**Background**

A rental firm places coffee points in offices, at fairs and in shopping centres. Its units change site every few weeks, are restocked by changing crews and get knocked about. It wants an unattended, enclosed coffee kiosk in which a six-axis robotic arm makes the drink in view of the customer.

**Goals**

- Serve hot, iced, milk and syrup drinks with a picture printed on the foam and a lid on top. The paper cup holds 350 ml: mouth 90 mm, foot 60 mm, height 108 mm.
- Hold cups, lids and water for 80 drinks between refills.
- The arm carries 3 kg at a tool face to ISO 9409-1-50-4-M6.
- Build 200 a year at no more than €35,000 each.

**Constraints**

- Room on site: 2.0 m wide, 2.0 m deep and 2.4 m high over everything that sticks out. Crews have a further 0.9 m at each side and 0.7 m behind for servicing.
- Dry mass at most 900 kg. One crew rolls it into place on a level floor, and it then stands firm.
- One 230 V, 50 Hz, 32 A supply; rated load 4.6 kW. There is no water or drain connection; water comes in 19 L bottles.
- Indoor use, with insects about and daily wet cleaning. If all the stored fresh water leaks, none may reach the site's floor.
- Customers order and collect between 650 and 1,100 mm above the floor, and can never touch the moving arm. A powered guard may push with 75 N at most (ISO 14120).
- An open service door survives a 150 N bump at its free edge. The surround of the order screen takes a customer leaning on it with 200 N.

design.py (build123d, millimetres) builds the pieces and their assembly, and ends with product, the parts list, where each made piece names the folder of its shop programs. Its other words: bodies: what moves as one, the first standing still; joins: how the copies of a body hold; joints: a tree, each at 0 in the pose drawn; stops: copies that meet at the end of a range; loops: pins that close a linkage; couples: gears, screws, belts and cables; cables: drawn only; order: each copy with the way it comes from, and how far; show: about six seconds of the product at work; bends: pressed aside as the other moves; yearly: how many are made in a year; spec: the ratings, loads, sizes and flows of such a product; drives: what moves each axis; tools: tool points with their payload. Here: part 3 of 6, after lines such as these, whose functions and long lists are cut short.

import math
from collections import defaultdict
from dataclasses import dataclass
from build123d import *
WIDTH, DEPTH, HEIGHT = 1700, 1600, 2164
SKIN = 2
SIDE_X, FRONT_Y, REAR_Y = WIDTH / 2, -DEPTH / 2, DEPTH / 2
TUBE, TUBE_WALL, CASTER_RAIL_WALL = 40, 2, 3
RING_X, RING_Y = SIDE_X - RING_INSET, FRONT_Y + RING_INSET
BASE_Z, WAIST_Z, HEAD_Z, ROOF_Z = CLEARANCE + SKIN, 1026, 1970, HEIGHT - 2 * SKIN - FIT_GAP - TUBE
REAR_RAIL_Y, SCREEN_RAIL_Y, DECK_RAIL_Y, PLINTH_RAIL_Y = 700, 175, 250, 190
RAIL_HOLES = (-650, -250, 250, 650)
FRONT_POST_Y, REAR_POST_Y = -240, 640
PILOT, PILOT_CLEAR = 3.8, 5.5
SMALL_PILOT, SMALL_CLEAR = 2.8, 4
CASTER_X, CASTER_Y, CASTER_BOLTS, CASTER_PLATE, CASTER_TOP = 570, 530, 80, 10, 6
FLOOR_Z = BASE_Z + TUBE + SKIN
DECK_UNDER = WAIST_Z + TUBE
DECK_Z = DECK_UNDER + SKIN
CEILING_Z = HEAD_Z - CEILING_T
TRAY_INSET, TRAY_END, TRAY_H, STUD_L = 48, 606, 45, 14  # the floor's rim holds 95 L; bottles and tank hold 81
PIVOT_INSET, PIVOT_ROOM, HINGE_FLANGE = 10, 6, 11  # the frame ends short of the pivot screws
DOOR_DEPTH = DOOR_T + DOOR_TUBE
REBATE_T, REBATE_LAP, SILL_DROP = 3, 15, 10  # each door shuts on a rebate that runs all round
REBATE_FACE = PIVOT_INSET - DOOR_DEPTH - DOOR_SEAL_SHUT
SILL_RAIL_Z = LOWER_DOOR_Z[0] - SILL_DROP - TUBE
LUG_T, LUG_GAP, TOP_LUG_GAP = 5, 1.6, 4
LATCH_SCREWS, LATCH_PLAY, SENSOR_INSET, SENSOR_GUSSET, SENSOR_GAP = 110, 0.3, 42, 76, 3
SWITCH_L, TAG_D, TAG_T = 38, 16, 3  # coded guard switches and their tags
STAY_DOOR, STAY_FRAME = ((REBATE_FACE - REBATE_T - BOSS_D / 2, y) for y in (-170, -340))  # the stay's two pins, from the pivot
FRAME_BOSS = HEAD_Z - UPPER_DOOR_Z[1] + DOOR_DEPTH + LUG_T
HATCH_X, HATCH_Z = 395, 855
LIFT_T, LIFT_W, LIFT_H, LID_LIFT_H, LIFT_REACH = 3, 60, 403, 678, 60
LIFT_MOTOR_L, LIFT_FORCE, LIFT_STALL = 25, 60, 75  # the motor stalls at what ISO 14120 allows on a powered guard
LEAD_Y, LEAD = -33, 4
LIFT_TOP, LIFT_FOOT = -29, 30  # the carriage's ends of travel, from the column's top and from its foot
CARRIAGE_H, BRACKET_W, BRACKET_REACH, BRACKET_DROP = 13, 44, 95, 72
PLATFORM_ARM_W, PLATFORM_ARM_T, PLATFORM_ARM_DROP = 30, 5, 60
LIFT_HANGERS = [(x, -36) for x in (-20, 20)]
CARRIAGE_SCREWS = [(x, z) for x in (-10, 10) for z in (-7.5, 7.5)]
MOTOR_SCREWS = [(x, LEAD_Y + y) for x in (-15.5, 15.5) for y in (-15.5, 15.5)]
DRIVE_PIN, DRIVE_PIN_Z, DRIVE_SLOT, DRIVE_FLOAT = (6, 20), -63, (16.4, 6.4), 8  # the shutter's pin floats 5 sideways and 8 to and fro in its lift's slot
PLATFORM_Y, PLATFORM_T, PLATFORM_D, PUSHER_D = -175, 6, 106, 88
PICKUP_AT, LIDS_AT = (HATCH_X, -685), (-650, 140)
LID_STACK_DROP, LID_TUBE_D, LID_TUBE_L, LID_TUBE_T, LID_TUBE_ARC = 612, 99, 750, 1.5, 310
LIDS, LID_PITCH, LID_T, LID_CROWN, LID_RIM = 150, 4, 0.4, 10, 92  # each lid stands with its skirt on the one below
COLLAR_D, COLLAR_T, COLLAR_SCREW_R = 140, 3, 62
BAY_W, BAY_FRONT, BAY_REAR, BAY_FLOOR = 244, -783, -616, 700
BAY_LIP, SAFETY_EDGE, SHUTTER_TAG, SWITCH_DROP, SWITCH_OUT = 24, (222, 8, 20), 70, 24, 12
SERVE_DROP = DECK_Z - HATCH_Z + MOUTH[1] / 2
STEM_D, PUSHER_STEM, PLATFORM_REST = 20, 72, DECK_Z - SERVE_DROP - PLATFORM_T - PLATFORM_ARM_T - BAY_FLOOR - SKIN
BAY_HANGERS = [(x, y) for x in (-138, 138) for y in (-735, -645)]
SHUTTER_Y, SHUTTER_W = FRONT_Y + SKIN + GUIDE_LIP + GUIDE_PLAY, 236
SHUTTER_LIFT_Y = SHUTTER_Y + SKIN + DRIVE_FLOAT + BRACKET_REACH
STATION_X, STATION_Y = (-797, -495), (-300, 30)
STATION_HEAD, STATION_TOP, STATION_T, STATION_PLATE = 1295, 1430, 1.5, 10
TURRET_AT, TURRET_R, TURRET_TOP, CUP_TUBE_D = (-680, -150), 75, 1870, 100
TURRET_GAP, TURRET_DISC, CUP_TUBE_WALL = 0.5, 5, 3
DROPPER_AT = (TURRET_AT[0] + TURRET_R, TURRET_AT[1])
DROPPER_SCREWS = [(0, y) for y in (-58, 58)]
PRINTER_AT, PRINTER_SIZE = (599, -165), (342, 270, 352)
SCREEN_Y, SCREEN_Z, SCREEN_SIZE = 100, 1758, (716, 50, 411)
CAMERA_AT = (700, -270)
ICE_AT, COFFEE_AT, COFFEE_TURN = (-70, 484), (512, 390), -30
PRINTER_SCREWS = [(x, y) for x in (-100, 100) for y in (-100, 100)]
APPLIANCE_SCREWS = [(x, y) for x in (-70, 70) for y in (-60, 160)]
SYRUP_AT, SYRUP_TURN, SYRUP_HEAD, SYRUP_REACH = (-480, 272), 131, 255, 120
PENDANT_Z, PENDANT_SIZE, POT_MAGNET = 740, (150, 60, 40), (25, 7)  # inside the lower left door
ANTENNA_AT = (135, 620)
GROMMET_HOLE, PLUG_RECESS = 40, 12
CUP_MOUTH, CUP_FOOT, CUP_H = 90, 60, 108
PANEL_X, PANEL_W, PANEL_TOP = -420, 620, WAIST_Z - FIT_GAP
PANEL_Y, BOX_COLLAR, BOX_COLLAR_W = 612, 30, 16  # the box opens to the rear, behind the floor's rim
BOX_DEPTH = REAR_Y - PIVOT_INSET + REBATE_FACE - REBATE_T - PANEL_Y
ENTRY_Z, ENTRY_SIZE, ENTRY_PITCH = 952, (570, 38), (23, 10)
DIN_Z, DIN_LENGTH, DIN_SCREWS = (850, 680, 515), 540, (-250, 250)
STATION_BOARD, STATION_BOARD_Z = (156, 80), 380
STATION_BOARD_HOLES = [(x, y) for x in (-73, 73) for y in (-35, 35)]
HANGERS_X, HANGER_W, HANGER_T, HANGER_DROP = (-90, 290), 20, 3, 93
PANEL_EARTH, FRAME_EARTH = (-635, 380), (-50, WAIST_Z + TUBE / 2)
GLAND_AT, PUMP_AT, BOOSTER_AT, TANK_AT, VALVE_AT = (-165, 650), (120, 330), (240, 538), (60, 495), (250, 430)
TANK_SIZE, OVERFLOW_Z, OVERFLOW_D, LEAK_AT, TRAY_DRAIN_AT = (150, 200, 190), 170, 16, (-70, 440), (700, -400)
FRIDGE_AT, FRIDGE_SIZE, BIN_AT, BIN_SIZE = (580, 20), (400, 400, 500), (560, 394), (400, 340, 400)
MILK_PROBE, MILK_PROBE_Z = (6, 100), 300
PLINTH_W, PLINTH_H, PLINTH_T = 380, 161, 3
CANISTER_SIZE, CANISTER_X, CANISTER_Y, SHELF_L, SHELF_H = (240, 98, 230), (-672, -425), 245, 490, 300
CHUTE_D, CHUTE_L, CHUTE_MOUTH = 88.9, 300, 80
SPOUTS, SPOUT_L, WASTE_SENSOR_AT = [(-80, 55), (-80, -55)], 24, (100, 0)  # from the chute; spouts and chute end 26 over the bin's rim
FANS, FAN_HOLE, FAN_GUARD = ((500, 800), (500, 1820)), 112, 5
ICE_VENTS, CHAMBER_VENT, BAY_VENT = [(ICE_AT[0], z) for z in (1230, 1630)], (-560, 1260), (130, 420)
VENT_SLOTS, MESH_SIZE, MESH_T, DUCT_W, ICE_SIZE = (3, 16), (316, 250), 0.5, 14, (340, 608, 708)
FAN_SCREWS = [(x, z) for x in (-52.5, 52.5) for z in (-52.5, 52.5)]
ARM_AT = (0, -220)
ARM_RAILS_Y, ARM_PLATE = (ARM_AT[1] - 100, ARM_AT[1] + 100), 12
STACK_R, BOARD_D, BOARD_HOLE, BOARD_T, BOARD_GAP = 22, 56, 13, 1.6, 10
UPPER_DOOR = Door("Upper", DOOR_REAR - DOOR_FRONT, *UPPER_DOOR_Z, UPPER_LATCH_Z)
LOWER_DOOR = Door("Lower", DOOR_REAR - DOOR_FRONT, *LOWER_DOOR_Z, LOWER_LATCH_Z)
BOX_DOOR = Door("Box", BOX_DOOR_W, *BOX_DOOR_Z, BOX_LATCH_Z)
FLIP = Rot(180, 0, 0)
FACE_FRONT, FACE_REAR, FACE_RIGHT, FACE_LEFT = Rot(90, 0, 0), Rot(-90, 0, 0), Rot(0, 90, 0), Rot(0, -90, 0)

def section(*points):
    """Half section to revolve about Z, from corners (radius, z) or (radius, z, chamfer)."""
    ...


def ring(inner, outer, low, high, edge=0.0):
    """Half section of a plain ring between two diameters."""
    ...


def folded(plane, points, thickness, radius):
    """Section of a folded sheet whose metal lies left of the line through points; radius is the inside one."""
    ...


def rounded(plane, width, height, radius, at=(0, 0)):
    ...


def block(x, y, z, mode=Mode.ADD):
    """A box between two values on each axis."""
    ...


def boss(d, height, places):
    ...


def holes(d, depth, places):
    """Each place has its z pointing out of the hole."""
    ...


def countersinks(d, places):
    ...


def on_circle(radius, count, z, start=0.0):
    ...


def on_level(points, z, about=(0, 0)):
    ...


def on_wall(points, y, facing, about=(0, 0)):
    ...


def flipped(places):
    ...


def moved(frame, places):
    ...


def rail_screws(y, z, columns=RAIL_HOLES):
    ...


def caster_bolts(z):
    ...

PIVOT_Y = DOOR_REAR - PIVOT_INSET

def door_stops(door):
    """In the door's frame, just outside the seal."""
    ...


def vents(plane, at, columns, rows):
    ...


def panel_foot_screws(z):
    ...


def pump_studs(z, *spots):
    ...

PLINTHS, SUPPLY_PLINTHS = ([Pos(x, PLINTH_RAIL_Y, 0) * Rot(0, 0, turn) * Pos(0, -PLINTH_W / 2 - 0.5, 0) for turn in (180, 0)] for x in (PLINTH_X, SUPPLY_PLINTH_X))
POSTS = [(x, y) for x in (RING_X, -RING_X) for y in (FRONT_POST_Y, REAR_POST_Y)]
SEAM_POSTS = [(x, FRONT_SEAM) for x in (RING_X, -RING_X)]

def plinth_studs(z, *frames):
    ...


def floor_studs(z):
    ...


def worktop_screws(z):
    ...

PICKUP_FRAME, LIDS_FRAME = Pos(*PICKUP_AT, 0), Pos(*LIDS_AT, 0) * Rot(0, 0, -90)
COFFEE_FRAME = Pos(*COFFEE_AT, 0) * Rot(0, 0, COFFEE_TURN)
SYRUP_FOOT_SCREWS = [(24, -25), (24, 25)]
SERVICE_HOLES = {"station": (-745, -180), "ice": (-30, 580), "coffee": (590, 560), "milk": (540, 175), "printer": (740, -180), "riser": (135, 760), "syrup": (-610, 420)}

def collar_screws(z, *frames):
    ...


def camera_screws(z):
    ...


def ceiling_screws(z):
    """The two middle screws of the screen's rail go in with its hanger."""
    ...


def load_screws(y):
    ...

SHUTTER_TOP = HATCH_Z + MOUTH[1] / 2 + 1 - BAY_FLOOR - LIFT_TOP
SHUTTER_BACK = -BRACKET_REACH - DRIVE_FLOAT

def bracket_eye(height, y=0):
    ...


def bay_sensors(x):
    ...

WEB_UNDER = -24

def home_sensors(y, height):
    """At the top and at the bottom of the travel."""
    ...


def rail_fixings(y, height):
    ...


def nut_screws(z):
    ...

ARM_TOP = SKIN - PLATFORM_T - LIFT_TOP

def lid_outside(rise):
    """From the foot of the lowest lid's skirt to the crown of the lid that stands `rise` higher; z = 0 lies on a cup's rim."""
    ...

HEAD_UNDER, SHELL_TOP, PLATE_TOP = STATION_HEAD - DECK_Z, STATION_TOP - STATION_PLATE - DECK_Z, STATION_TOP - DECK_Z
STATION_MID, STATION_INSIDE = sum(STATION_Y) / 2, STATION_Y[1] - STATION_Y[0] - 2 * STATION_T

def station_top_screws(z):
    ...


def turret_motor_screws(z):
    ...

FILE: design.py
def make_station_top():
    with BuildPart() as top:
        extrude(rounded(Plane.XY.offset(SHELL_TOP), STATION_X[1] - STATION_X[0], STATION_Y[1] - STATION_Y[0], 3, (sum(STATION_X) / 2, STATION_MID)), STATION_PLATE)
        holes(CUP_MOUTH + 6, STATION_PLATE, on_level([DROPPER_AT], PLATE_TOP))
        holes(12.5, STATION_PLATE, on_level([TURRET_AT], PLATE_TOP))
        holes(SMALL_CLEAR, STATION_PLATE, station_top_screws(PLATE_TOP))
        holes(3.4, STATION_PLATE, turret_motor_screws(PLATE_TOP))
        countersinks(7.1, turret_motor_screws(PLATE_TOP))
    return top.part


def make_turret_motor():
    with BuildPart() as motor:
        revolve(section((0, -62), (17, -62), (17, -28), (18.5, -28), (18.5, 0), (6, 0), (6, 6), (3.05, 6), (3.05, -15), (0, -15)), Axis.Z)
        holes(3, 6, moved(Pos(-TURRET_AT[0], -TURRET_AT[1], 0), turret_motor_screws(0)))
    return motor.part


def make_turret_shaft():
    with BuildPart() as shaft:
        boss(6, 45, [Pos(0, 0, -14.9)])
        block((2.5, 3), (-3, 3), (14, 31), Mode.SUBTRACT)
    return shaft.part


def hub_screws(z):
    return on_circle(15, 4, z, 45)


HUB_TURN = Rot(0, 0, 45)  # the set screw looks out between two tubes, so that the turret lifts off whole
HUB_SET_SCREW = HUB_TURN * Pos(9, 0, 10) * FACE_RIGHT


def make_turret_hub():
    with BuildPart() as hub:
        revolve(section((3, 0), (20, 0, 0.3), (20, 5, 0.3), (9, 5), (9, 15, 0.5), (3, 15)), Axis.Z)
        holes(3, 5, hub_screws(5))
        holes(4, 7, [HUB_SET_SCREW])
    return hub.part


def make_turret_disc():
    with BuildPart() as disc:
        boss(2 * TURRET_R + CUP_TUBE_D + 12, TURRET_DISC, [Pos()])
        holes(CUP_TUBE_D + 0.2, TURRET_DISC, on_circle(TURRET_R, 4, TURRET_DISC))
        holes(3.4, TURRET_DISC, hub_screws(TURRET_DISC))
        holes(8, TURRET_DISC, [Pos(0, 0, TURRET_DISC)])
        countersinks(7.1, flipped(hub_screws(0)))
    return disc.part


def make_turret_spider():
    with BuildPart() as spider:
        boss(2 * TURRET_R + 30, TURRET_DISC, [Pos()])
        holes(CUP_TUBE_D + 0.2, TURRET_DISC, on_circle(TURRET_R, 4, TURRET_DISC))
    return spider.part


CUP_TUBE_L = TURRET_TOP - STATION_TOP - TURRET_GAP


def make_cup_tube():
    with BuildPart() as tube:
        revolve(ring(CUP_TUBE_D - 2 * CUP_TUBE_WALL, CUP_TUBE_D, 0, CUP_TUBE_L), Axis.Z)
    return tube.part


def make_dropper():
    with BuildPart() as dropper:
        extrude(rounded(Plane.XY, 124, 132, 12), 56)
        revolve(section((0, 0), (47, 0), (47, 43.9), (54.1, 43.9), (54.1, 52.1), (47, 52.1), (47, 56), (0, 56)), Axis.Z, mode=Mode.SUBTRACT)
        holes(4, 10, flipped(on_level(DROPPER_SCREWS, 0)))
    return dropper.part


def make_dropper_ring():
    with BuildPart() as wedges:
        revolve(section((43.5, 44), (54, 44), (54, 52), (46, 52), (46, 47), (43.5, 47)), Axis.Z)
    return wedges.part


def make_cups(count):
    """One paper cup, or a nested stack at a pitch of 7."""
    rise, wall, rim, foot = 7 * (count - 1), 0.6, CUP_MOUTH / 2, CUP_FOOT / 2
    rims = [(rim - 2, CUP_H - 3), (rim, CUP_H - 3), (rim, CUP_H + rise), (rim - 2 - wall, CUP_H + rise)]
    with BuildPart() as cups:
        revolve(section((0, 4), (foot - wall, 4), (foot - wall, 0), (foot, 0), *rims, (foot - wall + 0.5, 4.6 + rise), (0, 4.6 + rise)), Axis.Z)
    return cups.part


def make_cup_lid():
    rim, under = CUP_MOUTH / 2, LID_CROWN - LID_T
    with BuildPart() as lid:
        revolve(section((0, under), (39 - LID_T, under), (41 - LID_T, 0), (rim, 0), (rim, -3), (rim - LID_T, -3), *lid_outside(0)), Axis.Z)
    return lid.part


# Appliances and fittings


def plug_recess(name, frame):
    """Where cords and hoses enter an appliance from below."""
    holes(52, PLUG_RECESS, [frame.inverse() * Pos(*SERVICE_HOLES[name], 0) * FLIP])


def make_printer():
    """Open toward -x."""
    w, d, h = PRINTER_SIZE
    with BuildPart() as case:
        extrude(rounded(Plane.XY, w, d, 12), h)
        block((-w / 2, 20), (-105, 105), (20, 250), Mode.SUBTRACT)
        block((-150, 0), (-105, 105), (250, 300), Mode.SUBTRACT)
        block((20, 40), (-15, 15), (20, 160), Mode.SUBTRACT)
        holes(5, 10, flipped(on_level(PRINTER_SCREWS, 0)))
        plug_recess("printer", Pos(*PRINTER_AT, 0))
    return case.part


def make_printer_top():
    with BuildPart() as top:
        extrude(rounded(Plane.XY.offset(PRINTER_SIZE[2]), *PRINTER_SIZE[:2], 12), 12)
    return top.part


def make_printer_tray():
    with BuildPart() as tray:
        extrude(rounded(Plane.XY.offset(20), 130, 130, 12, (-75, 0)), 10)
        block((-11, 39.9), (-14.9, 14.9), (20, 30))
    return tray.part


def make_printer_gantry():
    with BuildPart() as gantry:
        block((-95, -55), (-104.9, 104.9), (262, 299.9))
        block((-95, -55), (-95, 95), (262, 284), Mode.SUBTRACT)
    return gantry.part


def make_printer_head():
    with BuildPart() as head:
        block((-93, -57), (-30, 30), (252, 283.9))
        block((-87, -63), (-10, 10), (240, 252))
    return head.part


def make_ice_maker():
    """Its condenser breathes through the back alone, in below and out above: 250 m3 an hour take 1030 W out of the kiosk at a rise of 12 K."""
    width, depth, height = ICE_SIZE
    with BuildPart() as case:
        extrude(rounded(Plane.XY, width, depth, 12), height)
        block((-120, 120), (-depth / 2, -150), (30, 330), Mode.SUBTRACT)
        revolve(Pos(0, -240, 0) * section((24, 270), (27, 270), (40, 330), (24, 330)), Axis((0, -240, 0), (0, 0, 1)))
        for _, z in ICE_VENTS:
            extrude(vents(Plane.XZ.offset(-depth / 2), (0, z - DECK_Z), *VENT_SLOTS), 10, mode=Mode.SUBTRACT)
        plug_recess("ice", Pos(*ICE_AT, 0))
        holes(5, 10, flipped(on_level(APPLIANCE_SCREWS, 0)))
    return case.part


def make_coffee_machine():
    with BuildPart() as case:
        extrude(rounded(Plane.XY, 340, 500, 20), 540)
        block((-125, 125), (-250, -120), (30, 310), Mode.SUBTRACT)
        block((-35, 35), (-210, -150), (250, 310))
        boss(10, 14, on_level([(-12, -185), (12, -185)], 236))
        extrude(rounded(Plane.XZ.offset(250), 200, 140, 8, (0, 400)), -2, mode=Mode.SUBTRACT)
        extrude(rounded(Plane.XY.offset(540), 160, 200, 30, (0, 60)), 110, taper=-5)
        holes(CHUTE_MOUTH - 10, 60, [FLIP])
        plug_recess("coffee", COFFEE_FRAME)
        plug_recess("milk", COFFEE_FRAME)
        holes(5, 10, flipped(on_level(APPLIANCE_SCREWS, 0)))
    return case.part


def make_chute():
    """Grounds and the drip tray's water fall through it into the bin."""
    with BuildPart() as chute:
        revolve(ring(CHUTE_D - 2 * SKIN, CHUTE_D, -CHUTE_L, 0), Axis.Z)
    return chute.part

def make_chute_flange():
    with BuildPart() as flange:
        extrude(rounded(Plane.XY, 164, 128, 12, (0, -8)), -SKIN)
        holes(CHUTE_D + 0.3, SKIN, [Pos()])
        holes(PILOT_CLEAR, SKIN, on_level(APPLIANCE_SCREWS[::2], 0))
    return flange.part


def make_spout_plate():
    """Welded round the chute, it holds both drains and the level sensor over the bin, which slides out under them."""
    with BuildPart() as plate:
        with BuildSketch() as sketch:
            (x, y), nose = SPOUTS[0], WASTE_SENSOR_AT[0] + 18
            side = [(x - 18, y + 18), (10, y + 18), (nose, 18)]
            Polygon(*[(a, -b) for a, b in side], *side[::-1], align=None)
            fillet(sketch.vertices(), 10)
        extrude(amount=-SKIN)
        holes(CHUTE_D + 0.3, SKIN, [Pos()])
        holes(12.4, SKIN, on_level([*SPOUTS, WASTE_SENSOR_AT], 0))
    return plate.part


def make_spout():
    with BuildPart() as spout:
        revolve(section((3.5, -SPOUT_L), (5, -SPOUT_L), (5, -12), (6, -12), (6, 0), (9, 0), (9, 18, 1), (3.5, 18)), Axis.Z)
    return spout.part


def vesa_screws(y):
    """VESA 200 x 100, M4"""
    return on_wall([(x, z) for x in (-100, 100) for z in (-50, 50)], y, FACE_REAR)


def make_screen():
    w, d, h = SCREEN_SIZE
    with BuildPart() as screen:
        extrude(rounded(Plane.XZ, w, h, 4), -20)
        extrude(rounded(Plane.XZ, w - 120, h - 90, 20), -d)
        extrude(rounded(Plane.XZ, 698, 393, 1), -1, mode=Mode.SUBTRACT)
        holes(4, 10, vesa_screws(d))
    return screen.part


def make_screen_hanger():
    top, back = CEILING_Z - SCREEN_Z, SCREEN_SIZE[1]
    with BuildPart() as hanger:
        extrude(folded(Plane.YZ, [(back + 40, top), (back, top), (back, top - 40)], 3, 3), 280, both=True)
        with BuildSketch(Plane.XZ.offset(-back)):
            Polygon((-280, top - 40), (-120, -70), (120, -70), (280, top - 40), align=None)
        extrude(amount=-3)
        holes(4.5, 3, vesa_screws(back + 3))
        holes(PILOT_CLEAR, 3, rail_screws(SCREEN_RAIL_Y - SCREEN_Y, top, (-250, 250)))
    return hanger.part


NOZZLES = [(x - SYRUP_REACH, y) for x in (-12, 12) for y in (-12, 12)]


def make_syrup_stand():
    with BuildPart() as stand:
        extrude(folded(Plane.XZ, [(44, 3), (3, 3), (3, SYRUP_HEAD), (-SYRUP_REACH - 30, SYRUP_HEAD)], 3, 3), 40, both=True)
        holes(PILOT_CLEAR, 3, on_level(SYRUP_FOOT_SCREWS, 3))
        holes(8.4, 3, on_level(NOZZLES, SYRUP_HEAD))
    return stand.part


def make_nozzle():
    with BuildPart() as nozzle:
        revolve(section((1.5, -22), (2.5, -22), (4, -10), (4, 0), (6.5, 0), (6.5, 6), (3, 6), (3, 16), (1.5, 16)), Axis.Z)
    return nozzle.part


def make_rinser():
    with BuildPart() as rinser:
        revolve(section((5, -40), (11, -40), (11, 0), (54, 0), (63, 26), (63, 30), (59, 30), (51, 5), (12, 5), (8, 20), (5, 20)), Axis.Z)
    return rinser.part


def make_stop_button():
    with BuildPart() as button:
        revolve(section((0, -45), (9, -45), (9, -18), (11, -18), (11, 0), (15, 0), (15, 8), (9, 8), (9, 18), (20, 18), (20, 26, 3), (0, 30)), Axis.Z)
    return button.part


def make_reset_switch():
    with BuildPart() as switch:
        revolve(section((0, -45), (9, -45), (9, -18), (11, -18), (11, 0), (15, 0), (15, 8, 2), (0, 8)), Axis.Z)
        block((-1, 1), (-4, 4), (0, 8), Mode.SUBTRACT)
    return switch.part


def make_pendant():
    """It hangs on the magnet in its back; the enabling switch is in its side, under the fingers."""
    length, width, depth = PENDANT_SIZE
    with BuildPart() as pendant:
        extrude(rounded(Plane.XY, length, width, 12), depth)
        block((-40, 10), (width / 2, width / 2 + 5), (12, 28))
        boss(30, 16, [Pos(50, 0, depth)])
        boss(11, 2, on_level([(x, y) for x in (-50, -28, -6, 16) for y in (-12, 12)], depth))
        holes(POT_MAGNET[0] + 0.2, POT_MAGNET[1] - 1, [FLIP])
    return pendant.part


def make_pot_magnet():
    with BuildPart() as magnet:
        boss(*POT_MAGNET, [Pos(0, 0, -1)])
    return magnet.part


def make_leak_sensor():
    with BuildPart() as sensor:
        revolve(section((0, 0), (14, 0), (14, 1), (22, 1), (22, 16, 3), (0, 16)), Axis.Z)
    return sensor.part


def make_milk_probe():
    with BuildPart() as probe:
        revolve(section((0, -MILK_PROBE[1]), (MILK_PROBE[0] / 2, -MILK_PROBE[1], 1), (MILK_PROBE[0] / 2, 0), (10, 0), (10, 12, 2), (0, 12)), Axis.Z)
    return probe.part


def make_guard_switch():
    with BuildPart() as switch:
        boss(12, SWITCH_L, [Pos(0, 0, -SWITCH_L)])
    return switch.part


def make_guard_tag():
    with BuildPart() as tag:
        revolve(section((0, 0), (TAG_D / 2, 0), (TAG_D / 2, TAG_T, 0.5), (0, TAG_T)), Axis.Z)
    return tag.part


def make_drip_tray():
    with BuildPart() as tray:
        revolve(section((0, 0), (52, 0), (56, 12), (55, 12), (51.3, 1), (0, 1)), Axis.Z)
    return tray.part


def make_fill_valve():
    with BuildPart() as valve:
        extrude(rounded(Plane.XY, 30, 100, 6), 3)
        block((-12, 12), (-28, 28), (3, 28))
        boss(26, 32, [Pos(0, 0, 28)])
        holes(PILOT_CLEAR, 3, pump_studs(3, (0, 0)))
    return valve.part


def make_gland():
    with BuildPart() as gland:
        revolve(section((7, -12), (11, -12), (11, 0), (15, 0), (15, 6), (13, 6), (13, 24, 3), (7, 24)), Axis.Z)
    return gland.part


def make_lock_nut(d, across, height):
    with BuildPart() as nut:
        with BuildSketch():
            RegularPolygon(across / 2, 6, major_radius=False)
            Circle(d / 2, mode=Mode.SUBTRACT)
        extrude(amount=height)
    return nut.part


def make_grommet():
    lip, groove = GROMMET_HOLE / 2 + 4, GROMMET_HOLE / 2
    with BuildPart() as grommet:
        revolve(section((groove - 3, -2, 1), (lip, -2, 1.2), (lip, 0), (groove, 0), (groove, SKIN), (lip, SKIN), (lip, SKIN + 2, 1.2), (groove - 3, SKIN + 2, 1)), Axis.Z)
    return grommet.part


SYRUP_HOSES = [(x, y) for x in (-4, 4) for y in (-4, 4)]


def make_hose_grommet():
    with BuildPart() as grommet:
        add(make_grommet())
        boss(GROMMET_HOLE - 4, SKIN, [Pos()])
        holes(6, SKIN, on_level(SYRUP_HOSES, SKIN))
    return grommet.part


def make_photocell():
    with BuildPart() as photocell:
        boss(12, 45, [Pos(0, 0, -7)])
    return photocell.part


def make_sensor():
    with BuildPart() as sensor:
        boss(5, 28, [Pos(0, 0, -28)])
    return sensor.part


def make_camera():
    with BuildPart() as camera:
        boss(120, 3, [Pos()])
        boss(84, 44, [Pos()])
        with Locations((0, 0, 44)):
            Sphere(38)
        holes(SMALL_CLEAR, 3, on_level([(-50, 0), (50, 0)], 3))
    return camera.part


def make_fan():
    with BuildPart() as fan:
        extrude(rounded(Plane.XZ, 120, 120, 6), 25)
        holes(FAN_HOLE, 25, [FACE_REAR])
        boss(44, 25, [FACE_FRONT])
        block((-58, 58), (-3, 0), (-3, 3))
        block((-3, 3), (-3, 0), (-58, 58))
        holes(4, 10, on_wall(FAN_SCREWS, 0, FACE_REAR))
    return fan.part


def make_fan_guard():
    with BuildPart() as guard:
        extrude(rounded(Plane.XZ, 120, 120, 6), -FAN_GUARD)
        holes(FAN_HOLE, FAN_GUARD - MESH_T, [Pos(0, FAN_GUARD, 0) * FACE_REAR])
        block((-58, 58), (0, FAN_GUARD), (-1.5, 1.5))
        block((-1.5, 1.5), (0, FAN_GUARD), (-58, 58))
        holes(4.5, FAN_GUARD, on_wall(FAN_SCREWS, FAN_GUARD, FACE_REAR))
    return guard.part


PROBE_PORT = Pos(-FRIDGE_SIZE[0] / 2, 0, MILK_PROBE_Z) * FACE_LEFT


def make_fridge():
    """Its door looks along +x."""
    depth, width, height = FRIDGE_SIZE
    with BuildPart() as fridge:
        extrude(rounded(Plane.XY, depth, width, 10), height)
        block((depth / 2 - 50, depth / 2 - 46), (-width / 2, width / 2), (height - 6, height), Mode.SUBTRACT)
        block((depth / 2 - 8, depth / 2), (20 - width / 2, 40 - width / 2), (300, 440), Mode.SUBTRACT)
        holes(MILK_PROBE[0] + 0.4, MILK_PROBE[1] + 2, [PROBE_PORT])
    return fridge.part


def make_plinth(length):
    """It is level with the door's rebate, so that refrigerator, bin, bottles and canisters slide in."""
    y = PLINTH_W / 2
    with BuildPart() as plinth:
        extrude(folded(Plane.YZ, [(y - 20, 0), (y, 0), (y, PLINTH_H), (-y, PLINTH_H), (-y, PLINTH_T), (-y - 30, PLINTH_T)], PLINTH_T, PLINTH_T), length / 2, both=True)
        holes(6.6, PLINTH_T, plinth_studs(PLINTH_T, Pos()))
    return plinth.part


def make_canister_shelf():
    """Two canisters stand on it and two under it, in the lane beside the lid tube."""
    half = CANISTER_SIZE[1] / 2
    with BuildPart() as shelf:
        extrude(folded(Plane.YZ, [(half + 1 + PLINTH_T, 0), (half + 1 + PLINTH_T, SHELF_H), (-half, SHELF_H)], PLINTH_T, PLINTH_T), SHELF_L / 2, both=True)
    return shelf.part


def make_water_bottle():
    with BuildPart() as bottle:
        revolve(section((0, 0), (135, 0, 18), (135, 370), (110, 400), (28, 440), (28, 490), (3.2, 490), (3.2, 488), (26.5, 488), (26.5, 439), (109, 398.5), (133.5, 369), (133.5, 1.5, 17.5), (0, 1.5)), Axis.Z)
    return bottle.part


def make_canister(size, hoses=((0, 0),)):
    """Its cap is pierced for these hoses."""
    width, depth, height = size
    with BuildPart() as can:
        extrude(rounded(Plane.XY, width, depth, 20), height)
        boss(44, 24, [Pos(0, 0, height)])
        extrude(rounded(Plane.XY.offset(2), width - 4, depth - 4, 18), height - 4, mode=Mode.SUBTRACT)
        holes(38, 28, [Pos(0, 0, height + 22)])
        holes(6.4, 2, on_level(hoses, height + 24))
    return can.part


TANK_HOSES = [(0, -8), (0, 8)]
OVERFLOW = Pos(-TANK_SIZE[0] / 2 - 12, LEAK_AT[1] - TANK_AT[1], OVERFLOW_Z) * FACE_LEFT


def make_buffer_tank():
    """Its overflow, above the high switch and under the filling spout, runs out beside the leak sensor."""
    with BuildPart() as tank:
        add(make_canister(TANK_SIZE, TANK_HOSES))
        boss(OVERFLOW_D + 4, 13, [OVERFLOW * FLIP])
        holes(OVERFLOW_D - 3, 15, [OVERFLOW])
    return tank.part


def make_waste_bin():
    length, width, height = BIN_SIZE
    with BuildPart() as bin:
        extrude(rounded(Plane.XY, length, width, 30), height)
        extrude(rounded(Plane.XY.offset(3), length - 6, width - 6, 27), height, mode=Mode.SUBTRACT)
    return bin.part


def make_water_pump():
    with BuildPart() as pump:
        extrude(rounded(Plane.XY, 60, 100, 6), 3)
        block((-20, 20), (-22, 22), (3, 14))
        boss(60, 150, [Pos(-75, 0, 38) * FACE_RIGHT])
        holes(PILOT_CLEAR, 3, pump_studs(3, (0, 0)))
    return pump.part


def make_syrup_pumps():
    with BuildPart() as pumps:
        extrude(rounded(Plane.XY, 90, 240, 6), -90)
        boss(44, 24, [Pos(45, y, -48) * FACE_RIGHT for y in (-84, -28, 28, 84)])
        holes(5, 10, on_level([(0, -80), (0, 80)], 0))
    return pumps.part


# The closed electrical box. y = 0 is the face of its panel, and -y points to its door in the rear wall

BOX = Pos(PANEL_X, PANEL_Y, 0) * Rot(0, 0, 180)


def din_screws(y):
    return on_wall([(x, z) for x in DIN_SCREWS for z in DIN_Z], y, FACE_FRONT)


def panel_top_screws(z):
    return flipped(moved(BOX.inverse(), rail_screws(REAR_RAIL_Y, z, RAIL_HOLES[:2])))


def station_board_screws(y):
    return on_wall(STATION_BOARD_HOLES, y, FACE_FRONT, (0, STATION_BOARD_Z))


def make_electrical_panel():
    """Floor, back and roof of the box; the cables leave through the back, above the gear."""
    with BuildPart() as panel:
        extrude(folded(Plane.YZ, [(-BOX_DEPTH, FLOOR_Z), (SKIN, FLOOR_Z), (SKIN, PANEL_TOP), (-BOX_DEPTH, PANEL_TOP)], SKIN, SKIN), PANEL_W / 2, both=True)
        extrude(rounded(Plane.XZ, *ENTRY_SIZE, 5, (0, ENTRY_Z)), -SKIN, mode=Mode.SUBTRACT)
        holes(PILOT_CLEAR, SKIN, panel_top_screws(PANEL_TOP - SKIN) + moved(BOX.inverse(), panel_foot_screws(FLOOR_Z + SKIN)))
        holes(22.5, SKIN, moved(BOX.inverse(), on_level([GLAND_AT], FLOOR_Z + SKIN)))
        holes(PILOT, SKIN, din_screws(0))
        holes(3.4, SKIN, station_board_screws(0))
    return panel.part


def make_box_side():
    with BuildPart() as wall:
        block((-SKIN / 2, SKIN / 2), (-BOX_DEPTH, SKIN), (FLOOR_Z, PANEL_TOP))
    return wall.part


def make_cable_entry():
    """A rubber membrane that is pierced for each cable."""
    with BuildPart() as entry:
        extrude(rounded(Plane.XZ, *ENTRY_SIZE, 5, (0, ENTRY_Z)), -SKIN)
        extrude(rounded(Plane.XZ.offset(-SKIN), ENTRY_SIZE[0] + 6, ENTRY_SIZE[1] + 6, 8, (0, ENTRY_Z)), -3)
        extrude(rounded(Plane.XZ, ENTRY_SIZE[0] + 2, ENTRY_SIZE[1] + 2, 6, (0, ENTRY_Z)), 2)
        for d in sorted(set(ENTRIES.values())):
            holes(d, 5 + SKIN, on_wall([(PANEL_X - x, z) for x, z in ENTRIES if ENTRIES[x, z] == d], -2, FACE_FRONT))
    return entry.part


def make_earth_stud():
    with BuildPart() as stud:
        revolve(section((0, 0), (8, 0), (8, 1.5), (6, 1.5), (6, 3.5), (3, 3.5), (3, 16, 0.5), (0, 16)), Axis.Z)
        with BuildSketch(Plane.XY.offset(3.5)):
            RegularPolygon(5, 6, major_radius=False)
        extrude(amount=5)
    return stud.part


def make_din_rail():
    """Top-hat rail 35 x 7.5 to EN 60715"""
    with BuildPart() as rail:
        with BuildSketch(Plane.YZ):
            half = [(0, 13.5), (-6.5, 13.5), (-6.5, 17.5), (-7.5, 17.5), (-7.5, 12.5), (-1, 12.5)]
            Polygon(*half, *[(y, -z) for y, z in half[::-1]], align=None)
        extrude(amount=DIN_LENGTH / 2, both=True)
        holes(PILOT_CLEAR, 1, on_wall([(x, 0) for x in DIN_SCREWS], -1, FACE_FRONT))
    return rail.part


def make_rail_unit(width, height, depth):
    """Switchgear that clips on the top-hat rail, with a terminal step above and below."""
    x = (-width / 2, width / 2)
    with BuildPart() as unit:
        block(x, (-5 - depth, -5), (-height / 2, height / 2))
        block(x, (-7.5, -6.5), (-17.5, 17.5), Mode.SUBTRACT)
        block(x, (-6.5, -5), (-16.9, 16.9), Mode.SUBTRACT)
        for side in (-1, 1):
            block(x, (-5 - depth, 13 - depth), (side * height / 2, side * (height / 2 - 14)), Mode.SUBTRACT)
    return unit.part


def make_station_board():
    with BuildPart() as board:
        extrude(rounded(Plane.XY, *STATION_BOARD, 3), BOARD_T)
        holes(3.2, BOARD_T, on_level(STATION_BOARD_HOLES, BOARD_T))
    return board.part


# Standard fasteners; machine screws in the arm, the tool, the lifts and the doors are set with medium threadlocker


def make_screw(standard, d, length):
    head, high = {"ISO4762": {3: (5.5, 3), 4: (7, 4), 6: (10, 6), 8: (13, 8)}, "ISO7380": {3: (5.7, 1.65), 4: (7.6, 2.2), 5: (9.5, 2.75), 6: (10.5, 3.3)},
                  "ISO7045": {3: (5.6, 2.4)}, "ISO10642": {3: (6.72, 1.86)}, "TAPPING": {3.5: (6.65, 2.9), 4.8: (9.1, 3.98)}, "ISO4026": {3: (3, 0), 4: (4, 0)}}[standard][d]
    r, tip = d / 2, -length
    shank = [(0, tip), (0.1 * d, tip), (r, tip + 0.8 * d)] if standard == "TAPPING" else [(0, tip), (r, tip, 0.12 * d)]
    crown = {"ISO4762": [(r, 0), (head / 2, 0), (head / 2, high, 0.1 * d), (0, high)], "ISO10642": [(r, -high), (head / 2, 0), (0, 0)], "ISO4026": [(r, 0), (0, 0)]}.get(
        standard, [(r, 0), (head / 2, 0), (head / 2, 0.2 * high), (0.38 * head, 0.7 * high), (0.24 * head, high), (0, high)])
    top = 0 if standard in ("ISO10642", "ISO4026") else high
    with BuildPart() as screw:
        revolve(section(*shank, *crown), Axis.Z)
        with BuildSketch(Plane.XY.offset(top)):
            RegularPolygon((0.4 if standard == "ISO4762" else 0.28) * d, 6, major_radius=False)
        extrude(amount=-0.4 * d, mode=Mode.SUBTRACT)
    return screw.part


def make_shoulder_screw(length):
    with BuildPart() as screw:
        revolve(section((0, -LUG_T), (2.5, -LUG_T, 0.5), (2.5, 0), (3, 0), (3, length), (5, length), (5, length + 4.5, 0.5), (0, length + 4.5)), Axis.Z)
        with BuildSketch(Plane.XY.offset(length + 4.5)):
            RegularPolygon(1.5, 6, major_radius=False)
        extrude(amount=-2.5, mode=Mode.SUBTRACT)
    return screw.part


def make_nylon_nut():
    with BuildPart() as nut:
        add(make_lock_nut(5, 8, 4.7))
        revolve(ring(5, 7.5, 4.7, 6.2), Axis.Z)
    return nut.part


def make_dowel(d, length):
    with BuildPart() as pin:
        revolve(section((0, 0), (d / 2, 0, d / 10), (d / 2, length, d / 10), (0, length)), Axis.Z)
    return pin.part


def make_washer():
    with BuildPart() as washer:
        revolve(ring(6.4, 12, 0, LUG_GAP), Axis.Z)
    return washer.part


# Where every copy goes, on which body, and in which order

PLACES, BODIES = defaultdict(list), defaultdict(list, frame=[])
ORDER, JOINS, JOINTS, STOPS, LOOPS, COUPLES, DRIVES = [], [], [], [], [], [], []
ABOVE, BELOW, FRONT, REAR, RIGHT, LEFT = (Vector(v) for v in ((0, 0, 1), (0, 0, -1), (0, -1, 0), (0, 1, 0), (1, 0, 0), (-1, 0, 0)))


def xyz(vector):
    return [round(v, 5) + 0.0 for v in vector]


def along(place, local=ABOVE):
    """A direction of a frame, its z unless another is given."""
    return (place * Pos(local)).position - place.position


def place_copy(piece, place, body):
    PLACES[piece].append(place)
    BODIES[body].append(f"{piece}-{len(PLACES[piece])}")
    return BODIES[body][-1]


class Bench:
    """A list of assembly steps: the whole kiosk's, or those of a group that is built aside."""

    def __init__(self, name=None, body="frame", frame=Pos()):
        self.name, self.body, self.frame, self.steps = name, body, frame, [] if name else ORDER

    def step(self, copies, way, travel):
        """way: where they come from, or a list of straight moves from their place outward."""
        way_in = {"path": [xyz(along(self.frame, move)) for move in way]} if isinstance(way, list) else {"from": xyz(along(self.frame, way)), "travel": travel}
        self.steps.append({"put": copies, **(way_in if self.steps else {})})
        return copies

    def unit(self, parts, way=ABOVE, travel=50):
        """Several (piece, place, body) that go in together."""
        return self.step([place_copy(piece, self.frame * place, body or self.body) for piece, place, body in parts], way, travel)

    def many(self, piece, places, way=ABOVE, travel=50, body=None):
        return self.unit([(piece, place, body) for place in places], way, travel)

    def one(self, piece, place=Pos(), way=ABOVE, travel=50, body=None):
        return self.many(piece, [place], way, travel, body)[0]

    def screws(self, piece, places, body=None, travel=None, then=()):
        """Each screw comes in along its own axis; `then` is the rest of its way, where that is hemmed in."""
        travel = travel or float(piece.rpartition("x")[2]) + 3
        by_way = defaultdict(list)
        for place in places:
            by_way[tuple(xyz(along(place)))].append(place)
        return [copy for way, some in by_way.items() for copy in self.many(piece, some, [Vector(way) * travel, *then] if then else Vector(way), travel, body)]

    def pushed_aside(self, copies, move):
        """These copies stand off their place during the last step."""
        self.steps[-1]["aside"] = {copy: xyz(move) for copy in copies}

    def group(self, other, way=ABOVE, travel=50):
        ORDER.append({"group": other.name, "steps": other.steps})
        self.step([f"@{other.name}"], way, travel)


def join(how, copies, *others):
    JOINS.extend([copy, other, how] for copy in ([copies] if isinstance(copies, str) else copies) for other in others)


def joint(name, kind, on, moves, frame, axis=ABOVE, **more):
    JOINTS.append({"name": name, "type": kind, "on": on, "moves": moves, "at": xyz(frame.position), "axis": xyz(along(frame, axis)), **more})


def driven(name, by, rated, peak, speed, **more):
    DRIVES.append({"joint": name, "by": by, "rated": rated, "peak": peak, "speed": speed, **more})


def stop(name, at, *between):
    STOPS.append({"joint": name, "at": at, "between": list(between)})


def door_frame(side, door):
    """The left doors are the right ones turned over."""
    return Pos(side * (SIDE_X - PIVOT_INSET), PIVOT_Y, door.middle) * Rot(0, 90 - 90 * side, 0)


def door_name(side, door):
    return f"{door.name.lower()} {'right' if side > 0 else 'left'} door"


def stay_pin(end, door, at):
    """In the door's frame, on the face of a stay's lug or boss, looking toward the door's middle; end: 1 or -1."""
    return Pos(*at, end * (door.half - DOOR_DEPTH - LUG_T)) * Rot(90 + 90 * end, 0, 0)


def pivot_lugs(up, door):
    """In the door's frame; up: 1 or -1, the way that its z points."""
    rise = door.half + LUG_T / 2
    return [Pos(0, 0, up * z) for z in (rise + TOP_LUG_GAP, -rise - LUG_GAP)]


kiosk = Bench()
DOORS = [(side, door) for side in (1, -1) for door in (LOWER_DOOR, UPPER_DOOR)]
BOX_HINGE = Pos(PANEL_X - BOX_DOOR.width / 2 + PIVOT_INSET, REAR_Y - PIVOT_INSET, BOX_DOOR.middle) * Rot(0, 0, 90)
CASTERS = on_level([(x, y) for x in (-CASTER_X, CASTER_X) for y in (-CASTER_Y, CASTER_Y)], 0)
REBATES, DOOR_STOPS, FRAMEWORK = {}, {}, defaultdict(list)
# Earth straps: the panel's stud, and the stud that it is tied to on a post or a rail
SKIN_EARTH_Z, POST_EARTH_X = 250, RING_X - 12
EARTHS = {"Right skin": (Pos(SIDE_X - SKIN, 540, SKIN_EARTH_Z) * FACE_LEFT, Pos(POST_EARTH_X, REAR_POST_Y - TUBE / 2, SKIN_EARTH_Z) * FACE_FRONT, "Lower post-2"),
          "Left skin": (Pos(SKIN - SIDE_X, 540, SKIN_EARTH_Z) * FACE_RIGHT, Pos(-POST_EARTH_X, REAR_POST_Y - TUBE / 2, SKIN_EARTH_Z) * FACE_FRONT, "Lower post-4"),
          "Rear skin": (Pos(680, REAR_Y - SKIN, SKIN_EARTH_Z) * FACE_FRONT, Pos(POST_EARTH_X, REAR_POST_Y + TUBE / 2, SKIN_EARTH_Z) * FACE_REAR, "Lower post-2"),
          "Front skin": (Pos(-560, FRONT_Y + SKIN, SKIN_EARTH_Z) * FACE_REAR, Pos(-POST_EARTH_X, FRONT_POST_Y - TUBE / 2, SKIN_EARTH_Z) * FACE_FRONT, "Lower post-3"),
          "Worktop": (Pos(200, 640, DECK_UNDER) * FLIP, Pos(200, REAR_RAIL_Y, WAIST_Z) * FLIP, "Cross rail-7")}


def weld_stud(bench, place, on):
    join("weld", bench.one("Earth stud", place, along(place), 20), on)


def door_earth(side, door):
    """The stud on the rear post for a door's strap."""
    return Pos(side * (RING_X - TUBE / 2), REAR_POST_Y, door.middle) * Rot(0, -90 * side, 0)


def weld_floor(members):
    """The pan is stitched to the lowest storey; rim and end are welded tight all round, and studs hold what stands inside them."""
    floor = Bench("floor", frame=Pos(0, 0, FLOOR_Z - SKIN))
    pan = floor.one("Floor pan")
    join("weld", floor.many("Weld stud", floor_studs(0), BELOW, 20), pan)
    kiosk.group(floor)
    rim, end = kiosk.one("Tray rim", Pos(0, 0, FLOOR_Z)), kiosk.one("Tray end", Pos(0, TRAY_END + SKIN / 2, FLOOR_Z + TRAY_H / 2))
    join("weld", members + [rim, end], pan)
    join("weld", end, rim)


def weld_frame():
    """MIG fillet welds in a jig, storey by storey; the pilot holes are drilled afterwards, through templates."""
    storeys = (("Edge ring", BASE_Z, Rot(0, 180, 0), {-CASTER_Y: Pos(), 0: Pos(), CASTER_Y: Pos(), REAR_RAIL_Y: FLIP, PLINTH_RAIL_Y: Pos()}, "Lower post"),
               ("Waist ring", WAIST_Z, Pos(), {ARM_RAILS_Y[0]: Pos(), ARM_RAILS_Y[1]: Pos(), DECK_RAIL_Y: Pos(), REAR_RAIL_Y: FLIP}, "Upper post"),
               ("Head ring", HEAD_Z, Pos(), {-CASTER_Y: FLIP, SCREEN_RAIL_Y: FLIP, REAR_RAIL_Y: FLIP}, "Top post"),
               ("Edge ring", ROOF_Z, Pos(), {0: Pos(), REAR_RAIL_Y: Pos()}, None))
    below, rails, posts = [], {}, {}
    for piece, z, turn, rows, post in storeys:
        hoop = kiosk.one(piece, Pos(0, 0, z + TUBE / 2) * turn)
        join("weld", below, hoop)
        FRAMEWORK["rings"].append(hoop)
        rails[z] = kiosk.unit([("Caster rail" if z == BASE_Z and abs(y) == CASTER_Y else "Cross rail", Pos(0, y, z + TUBE / 2) * facing, None) for y, facing in rows.items()])
        join("weld", rails[z], hoop)
        if z == BASE_Z:
            weld_floor([hoop, *rails[z]])
        if post:
            below = posts[post] = kiosk.many(post, on_level(POSTS, z + TUBE))
            join("weld", below, hoop)
            FRAMEWORK[1] += below[:2]
            FRAMEWORK[-1] += below[2:]
    base, waist, head, _ = FRAMEWORK["rings"]
    for side, place in zip((1, -1), on_level(SEAM_POSTS, BASE_Z + TUBE)):
        FRAMEWORK["seams"].append(kiosk.one("Lower post", place, RIGHT * side))
        FRAMEWORK["sills"].append(kiosk.one("Sill rail", Pos(side * RING_X, FRONT_POST_Y + TUBE / 2, SILL_RAIL_Z + TUBE / 2) * FACE_REAR, RIGHT * side))
        join("weld", FRAMEWORK["seams"][-1], base, waist)
        join("weld", FRAMEWORK["sills"][-1], *FRAMEWORK[side][:2])
    weld_stud(kiosk, Pos(FRAME_EARTH[0], REAR_RAIL_Y - TUBE / 2, FRAME_EARTH[1]) * FACE_FRONT, rails[WAIST_Z][-1])
    for _, place, member in EARTHS.values():
        weld_stud(kiosk, place, member)
    join("weld", kiosk.many("Cable hanger", [Pos(x, 0, WAIST_Z) for x in HANGERS_X], BELOW), *rails[WAIST_Z][2:])
    for k, plate in enumerate(kiosk.many("Caster plate", moved(Pos(0, 0, BASE_Z - CASTER_PLATE), CASTERS), BELOW, 20)):
        join("weld", plate, rails[BASE_Z][2 * (k % 2)])
    join("weld", kiosk.one("Arm plate", Pos(*ARM_AT, WAIST_Z), BELOW), *rails[WAIST_Z][:2])
    for side, door in DOORS:
        frame, (front, rear) = door_frame(side, door), posts[f"{door.name} post"][1 - side:3 - side]
        under, over = (waist, head) if door == UPPER_DOOR else (FRAMEWORK["sills"][side < 0], waist)
        rebate = REBATES[door_name(side, door)] = kiosk.one(f"{door.name} rebate", Pos(side * (SIDE_X - PIVOT_INSET + REBATE_FACE - REBATE_T / 2), PIVOT_Y, 0), RIGHT * side)
        join("weld", rebate, front, rear, under, over)
        DOOR_STOPS[door_name(side, door)] = kiosk.many("Door stop", moved(frame, door_stops(door)), RIGHT * side)
        join("weld", DOOR_STOPS[door_name(side, door)], rebate)
        join("weld", kiosk.many("Pivot lug", moved(frame, pivot_lugs(side, door)), RIGHT * side), rear)
        join("weld", kiosk.one("Frame boss", frame * stay_pin(side, door, STAY_FRAME) * Pos(0, 0, -FRAME_BOSS), BELOW), over, rebate)
        weld_stud(kiosk, door_earth(side, door), rear)


def lay_floor():
    kiosk.many("Caster", CASTERS, BELOW, 20)
    kiosk.screws("Screw M8x16", [at * place for at in CASTERS for place in flipped(caster_bolts(BASE_Z - CASTER_PLATE - CASTER_TOP))])
    kiosk.one("Tray drain", Pos(*TRAY_DRAIN_AT, FLOOR_Z))
    kiosk.one("Lock nut", Pos(*TRAY_DRAIN_AT, FLOOR_Z - SKIN) * FLIP, BELOW)
    over_rim = [ABOVE * (TRAY_H + 5), FRONT * DEPTH]
    rack = Bench("canister rack", frame=Pos(0, 0, FLOOR_Z))
    join("weld", rack.one("Supply plinth", SUPPLY_PLINTHS[0]), rack.one("Canister shelf", Pos(sum(CANISTER_X) / 2, CANISTER_Y, PLINTH_H)))
    kiosk.group(rack, over_rim)
    for piece, frame in (("Supply plinth", SUPPLY_PLINTHS[1]), *[("Plinth", frame) for frame in PLINTHS]):
        kiosk.one(piece, Pos(0, 0, FLOOR_Z) * frame, over_rim)
    kiosk.many("Nylon nut M5", plinth_studs(FLOOR_Z + PLINTH_T, *PLINTHS, *SUPPLY_PLINTHS), [ABOVE * (PLINTH_H + SHELF_H + 10), FRONT * DEPTH])


def lay_decks():
    kiosk.one("Worktop", Pos(0, 0, DECK_UNDER), FRONT, DEPTH)
    kiosk.screws("Tapping screw 4.8x13", worktop_screws(DECK_Z))
    weld_stud(kiosk, EARTHS["Worktop"][0], "Worktop-1")
    join("snap", kiosk.unit([("Hose grommet" if name == "syrup" else "Grommet", Pos(*at, DECK_UNDER), None) for name, at in SERVICE_HOLES.items()], ABOVE, 10), "Worktop-1")
    join("rests", kiosk.one("Drip tray", Pos(*SYRUP_AT, DECK_Z), ABOVE, 20), "Worktop-1")
    kiosk.one("Ceiling", Pos(0, 0, CEILING_Z), FRONT, DEPTH)
    kiosk.screws("Tapping screw 4.8x13", flipped(ceiling_screws(CEILING_Z)))
    join("snap", kiosk.one("Grommet", Pos(*SERVICE_HOLES["riser"], CEILING_Z), ABOVE, 10), "Ceiling-1")
    kiosk.one("Roof", Pos(0, 0, ROOF_Z + TUBE))
    kiosk.screws("Tapping screw 4.8x13", rail_screws(0, ROOF_Z + TUBE + SKIN, (-250, 250)))
    kiosk.one("Antenna", Pos(*ANTENNA_AT, ROOF_Z + TUBE + SKIN), ABOVE, 20)
    kiosk.one("Photocell nut", Pos(*ANTENNA_AT, ROOF_Z + TUBE) * FLIP, [BELOW * 70, FRONT * DEPTH])


# Width, height, depth, what is bought, grams
GEAR = {"Breaker": (36, 84, 70, "earth-leakage circuit breaker 2-pole 230 V 32 A 30 mA", 220),
        "Terminal block": (62, 56, 45, "terminal block L N PE 230 V 32 A with six fuses, 6 to 20 A", 180),
        "Arm supply": (125, 125, 128, "power supply 230 V to 48 V 20 A 960 W, 30 A for 4 s, 90% efficient", 1900),
        "Arm breaker": (18, 84, 70, "circuit breaker 48 V DC 20 A, curve C", 120),
        "Control supply": (86, 125, 128, "power supply 230 V to 24 V 20 A 480 W, 90% efficient", 1500),
        "Fuse block": (37, 56, 45, "terminal block 24 V with five fuses, 1 to 10 A", 90),
        "Safety relay": (67.5, 99, 114, "safety controller PL e, 24 V 5 W, with twelve two-channel inputs, edge, reset and mode inputs, contactor monitoring and six safe outputs", 400),
        "Contactor": (45, 77, 86, "safety contactor 3-pole with mirror contact, 32 A at 230 V or 48 V DC, coil 24 V 4 W", 420),
        "Arm controller": (170, 130, 110, "arm controller 48 V 30 A, CAN, with brake chopper, digital inputs, two-channel safe stop and safely limited speed, 15 W", 1800),
        "Computer": (110, 130, 100, "fanless computer 24 V 25 W with video recorder", 1200),
        "Router": (32, 100, 80, "4G router 24 V 5 W with SMA antenna socket", 250),
        "Stepper driver": (25, 96, 60, "stepper driver 24 V 1 A with two-channel safe torque off", 120),
        "End clamp": (9.5, 46, 30, "screw end clamp", 14)}
RAIL_ROWS = (["Breaker", "Terminal block", "Contactor", "Contactor", "Terminal block", "End clamp", "Arm supply", "End clamp", "Arm breaker"],
             ["Control supply", "End clamp", "Fuse block", "Safety relay", "Contactor", "Contactor", "Fuse block", *["Stepper driver"] * 3],
             ["Arm controller", "End clamp", "Computer", "End clamp", "Router"])


def side_by_side(rail, pieces):
    """Piece, rail and place along it, for a row between two end clamps."""
    row = ["End clamp", *pieces, "End clamp"]
    widths = [GEAR[piece][0] + 0.2 for piece in row]
    return [(piece, rail, sum(widths[:k]) + (widths[k] - sum(widths)) / 2) for k, piece in enumerate(row)]


SWITCHGEAR = [unit for rail, pieces in enumerate(RAIL_ROWS) for unit in side_by_side(rail, pieces)]


def fit_panel():
    """The empty box is screwed in first, and each rail goes into it with its gear on."""
    box, hinge = Bench("electrical box", frame=BOX), BOX.inverse() * BOX_HINGE
    panel = box.one("Electrical panel")
    walls = [box.one("Box side", Pos(side * (PANEL_W + SKIN) / 2, 0, 0), RIGHT * side) for side in (1, -1)]
    rebate = REBATES["box door"] = box.one("Box rebate", hinge * Pos(REBATE_FACE - REBATE_T / 2, 0, -BOX_DOOR.middle), FRONT)
    join("weld", walls, panel, rebate)
    DOOR_STOPS["box door"] = box.many("Door stop", moved(hinge, door_stops(BOX_DOOR)), FRONT)
    join("weld", [panel, *DOOR_STOPS["box door"], *box.many("Box lug", moved(hinge, pivot_lugs(1, BOX_DOOR)), FRONT)], rebate)
    join("weld", box.one("Frame boss", hinge * stay_pin(-1, BOX_DOOR, STAY_FRAME) * Pos(0, 0, -FRAME_BOSS), [ABOVE * 50, FRONT * 60]), rebate)
    join("weld", box.one("Earth stud", Pos(PANEL_X - PANEL_EARTH[0], 0, PANEL_EARTH[1]) * FACE_FRONT, FRONT, BOX_DEPTH + 10), panel)
    join("snap", box.one("Cable entry", way=REAR, travel=10), panel)
    join("glue", box.many("Packer", flipped(panel_top_screws(PANEL_TOP)), ABOVE, 10), panel)
    box.many("Standoff 10", station_board_screws(0), FRONT, BOX_DEPTH + 20)
    box.many("Nut M3", flipped(station_board_screws(SKIN)), REAR, 10)
    box.one("Station board", Pos(0, -10, STATION_BOARD_Z) * FACE_FRONT, FRONT, BOX_DEPTH)
    box.screws("Pan screw M3x6", station_board_screws(-10 - BOARD_T), travel=BOX_DEPTH)
    kiosk.group(box, REAR, 200)
    kiosk.screws("Tapping screw 4.8x13", moved(BOX, panel_top_screws(PANEL_TOP - SKIN)) + panel_foot_screws(FLOOR_Z + SKIN), travel=140, then=[REAR * 200])
    kiosk.one("Mains gland", Pos(*GLAND_AT, FLOOR_Z - SKIN) * FLIP, BELOW, 20)
    kiosk.one("Lock nut", Pos(*GLAND_AT, FLOOR_Z + SKIN), [ABOVE * 140, REAR * 200])
    for k, z in enumerate(DIN_Z):
        row = Bench(f"rail {k + 1}", frame=box.frame * Pos(0, 0, z))
        rail = row.one("Top-hat rail")
        for piece, x in [(piece, x) for piece, on, x in SWITCHGEAR if on == k]:
            how, way, travel = ("clamp", RIGHT, DIN_LENGTH) if piece == "End clamp" else ("snap", FRONT, 20)
            join(how, row.one(piece, Pos(x, 0, 0), way, travel), rail)
        kiosk.group(row, REAR, 200)
    kiosk.screws("Tapping screw 4.8x9.5", moved(box.frame, din_screws(-1)), travel=200)


def fit_camera():
    kiosk.one("Camera", Pos(*CAMERA_AT, CEILING_Z) * FLIP, BELOW, 20)
    kiosk.screws("Tapping screw 3.5x9.5", flipped(camera_screws(CEILING_Z - 3)))


def clamp_sensor(bench, piece, eye, thickness, place):
    """An M12 sensor between two nuts; `eye` lies on the sheet's front face and looks the way that the sensor does."""
    bench.one(piece, eye * place, along(eye), 60)
    bench.one("Photocell nut", eye, along(eye), 30)
    bench.one("Photocell nut", eye * Pos(0, 0, -thickness) * FLIP, -along(eye), 45)

def build_lift(name, frame, drop, home, landing=None, height=LIFT_H):
    """A screw lift whose carriage stands `drop` under its top stop, with its sensor at the end `home`; `landing` is its lower stop, if not the motor's screws. Gives its bench and the carriage's place."""
    lift, slide, spindle = Bench(name, frame=frame), f"{name} carriage", f"{name} spindle"
    at, motor_at, sensor_at = Pos(0, 0, LIFT_TOP - drop), Pos(0, LEAD_Y, -height), home_sensors(0, height)[home == "bottom"]
    column_piece, rail_piece, screw_piece = ("Lift column", "Guide rail", "Lead screw") if height == LIFT_H else ("Lid column", "Long guide rail", "Long lead screw")
    column = lift.one(column_piece)
    _, carriage = lift.unit([(rail_piece, Pos(), None), ("Carriage", at, slide)], FRONT, 80)
    lift.screws("Screw M3x8", rail_fixings(-3.5, height))
    if drop:
        lift.pushed_aside([carriage], ABOVE * drop)
    lift.one("Sensor", sensor_at * Pos(0, 0, 2), REAR, 12)
    lift.one("Sensor nut", sensor_at * Pos(0, 0, -LIFT_T) * FLIP, REAR, 30)
    bracket = lift.one("Lift bracket", at, [FRONT * 2, ABOVE * 45 * bool(drop) + FRONT, FRONT * 60], body=slide)
    lift.screws("Button screw M3x6", moved(at, on_wall(CARRIAGE_SCREWS, -CARRIAGE_H - LIFT_T, FACE_FRONT)), slide)
    motor, screw, nut = lift.unit([("Lift motor", motor_at, None), (screw_piece, motor_at, spindle), ("Lead nut", at * Pos(0, LEAD_Y, WEB_UNDER), slide)], BELOW, height + 10)
    heads = lift.screws("Screw M3x6", on_level(MOTOR_SCREWS, LIFT_T - height))
    if drop:
        lift.pushed_aside(BODIES[slide], ABOVE * drop)
    lift.screws("Button screw M3x6", moved(at, nut_screws(WEB_UNDER + LIFT_T)), slide)
    low, *landed = landing or (LIFT_FOOT - height - LIFT_TOP + drop, bracket, heads[0])
    joint(name, "slide", "frame", slide, frame * at * Pos(0, -4, 0), range=[low, drop])
    joint(spindle, "hinge", "frame", spindle, frame * motor_at)
    COUPLES.append({"follows": spindle, "drive": name, "ratio": -360 / LEAD, "between": [screw, nut], "unit": True})
    driven(name, [motor, screw], LIFT_FORCE, LIFT_STALL, 60)
    stop(name, drop, bracket, column)
    stop(name, low, *landed)
    return lift, at, slide


def hang_lift(lift, way, travel, nuts_way):
    """Two bolts with locking nuts through the sheet above it."""
    kiosk.group(lift, way, travel)
    kiosk.screws("Button screw M5x12", moved(lift.frame, on_level(LIFT_HANGERS, SKIN)))
    kiosk.many("Nylon nut M5", moved(lift.frame, flipped(on_level(LIFT_HANGERS, -LIFT_T))), [BELOW * 10, *nuts_way])


def fit_lifts():
    # The platform lands on a rest in the bay, which bears a customer's hand. The lid lift homes downward, and its stem brings the last lid up to the lip
    for name, frame, drop, home, landing, height, way, parts in (
            ("pickup lift", PICKUP_FRAME, 0, "top", (-SERVE_DROP, "Platform arm-1", "Platform rest-1"), LIFT_H, BELOW, [("Platform", 0)]),
            ("lid lift", LIDS_FRAME, LID_STACK_DROP, "bottom", None, LID_LIFT_H, [RIGHT * 470, BELOW * 60, FRONT * DEPTH], [("Pusher stem", 0), ("Lid pusher", PUSHER_STEM)])):
        lift, at, slide = build_lift(name, frame * Pos(0, -PLATFORM_Y, DECK_UNDER), drop, home, landing, height)
        table = Bench(f"{name} table", slide, lift.frame * at)
        under = table.one("Platform arm")
        for piece, z in parts:
            under, below = table.one(piece, Pos(0, PLATFORM_Y, ARM_TOP + z)), under
            join("weld", under, below)
        lift.group(table, [ABOVE * 50, FRONT * 30])
        lift.screws("Button screw M3x8", moved(at, load_screws(-BRACKET_REACH - PLATFORM_ARM_T)), slide)
        if drop:  # these go in with the carriage run up from the column's foot
            lift.pushed_aside([copy for step in lift.steps for copy in step["put"] if copy in BODIES["frame"] + BODIES[f"{name} spindle"]], BELOW * 50)
        hang_lift(lift, way, 60, [along(frame, FRONT) * 80, BELOW * 50, FRONT * DEPTH])
    bay = Bench("pickup bay", frame=Pos(HATCH_X, 0, 0))
    floor = bay.one("Bay floor", Pos(0, 0, BAY_FLOOR))
    mount = Pos(SHUTTER_TAG, SHUTTER_Y + SKIN + TAG_T + SENSOR_GAP + SWITCH_OUT, BAY_FLOOR) * Rot(0, 180, 0)
    join("weld", [bay.one("Platform rest", Pos(0, PICKUP_AT[1], BAY_FLOOR + SKIN)), bay.one("Pickup bay"), bay.one("Switch bracket", mount, BELOW)], floor)
    bay.many("Photocell", bay_sensors(BAY_W / 2), RIGHT, 20)
    bay.many("Photocell nut", bay_sensors(BAY_W / 2), RIGHT, 45)
    bay.many("Photocell nut", flipped(bay_sensors(BAY_W / 2 - SKIN)), LEFT, 10)
    clamp_sensor(bay, "Guard switch", mount * bracket_eye(SWITCH_DROP), SKIN, Pos(0, 0, SWITCH_OUT))
    kiosk.group(bay, BELOW, 420)
    kiosk.screws("Tapping screw 4.8x9.5", on_level(BAY_HANGERS, DECK_Z, (HATCH_X, 0)))
    lift, at, slide = build_lift("shutter", Pos(HATCH_X, SHUTTER_LIFT_Y, BAY_FLOOR), 0, "top")
    # The shutter runs in its own guides; the lift only carries its pin, in a slot, so that the two need not be in line
    leaf = Bench("shutter leaf", "shutter leaf", lift.frame * at)
    shutter, pin = leaf.one("Shutter"), leaf.one("Drive pin", Pos(0, SHUTTER_BACK, DRIVE_PIN_Z) * FACE_REAR, REAR)
    join("weld", pin, shutter)
    join("glue", [leaf.one("Safety edge", Pos(0, SHUTTER_BACK, SHUTTER_TOP), ABOVE, 20), leaf.one("Guard tag", Pos(SHUTTER_TAG, SHUTTER_BACK, -SWITCH_DROP - LIFT_TOP) * FACE_REAR, REAR)], shutter)
    lift.group(leaf, FRONT, 30)
    joint(leaf.name, "slide", "frame", leaf.name, leaf.frame * Pos(0, SHUTTER_BACK - SKIN / 2, 0))
    LOOPS.append({"type": "slot", "between": [slide, leaf.name], "at": xyz((leaf.frame * Pos(0, LIFT_T / 2 - BRACKET_REACH, DRIVE_PIN_Z)).position), "axis": xyz(REAR), "along": xyz(RIGHT)})
    hang_lift(lift, FRONT, 200, [FRONT * 30, LEFT * 200, FRONT * DEPTH])
    kiosk.one("Cup seat", Pos(*PICKUP_AT, DECK_Z), ABOVE, 20)
    kiosk.screws("Tapping screw 3.5x9.5", collar_screws(DECK_Z + COLLAR_T, PICKUP_FRAME))
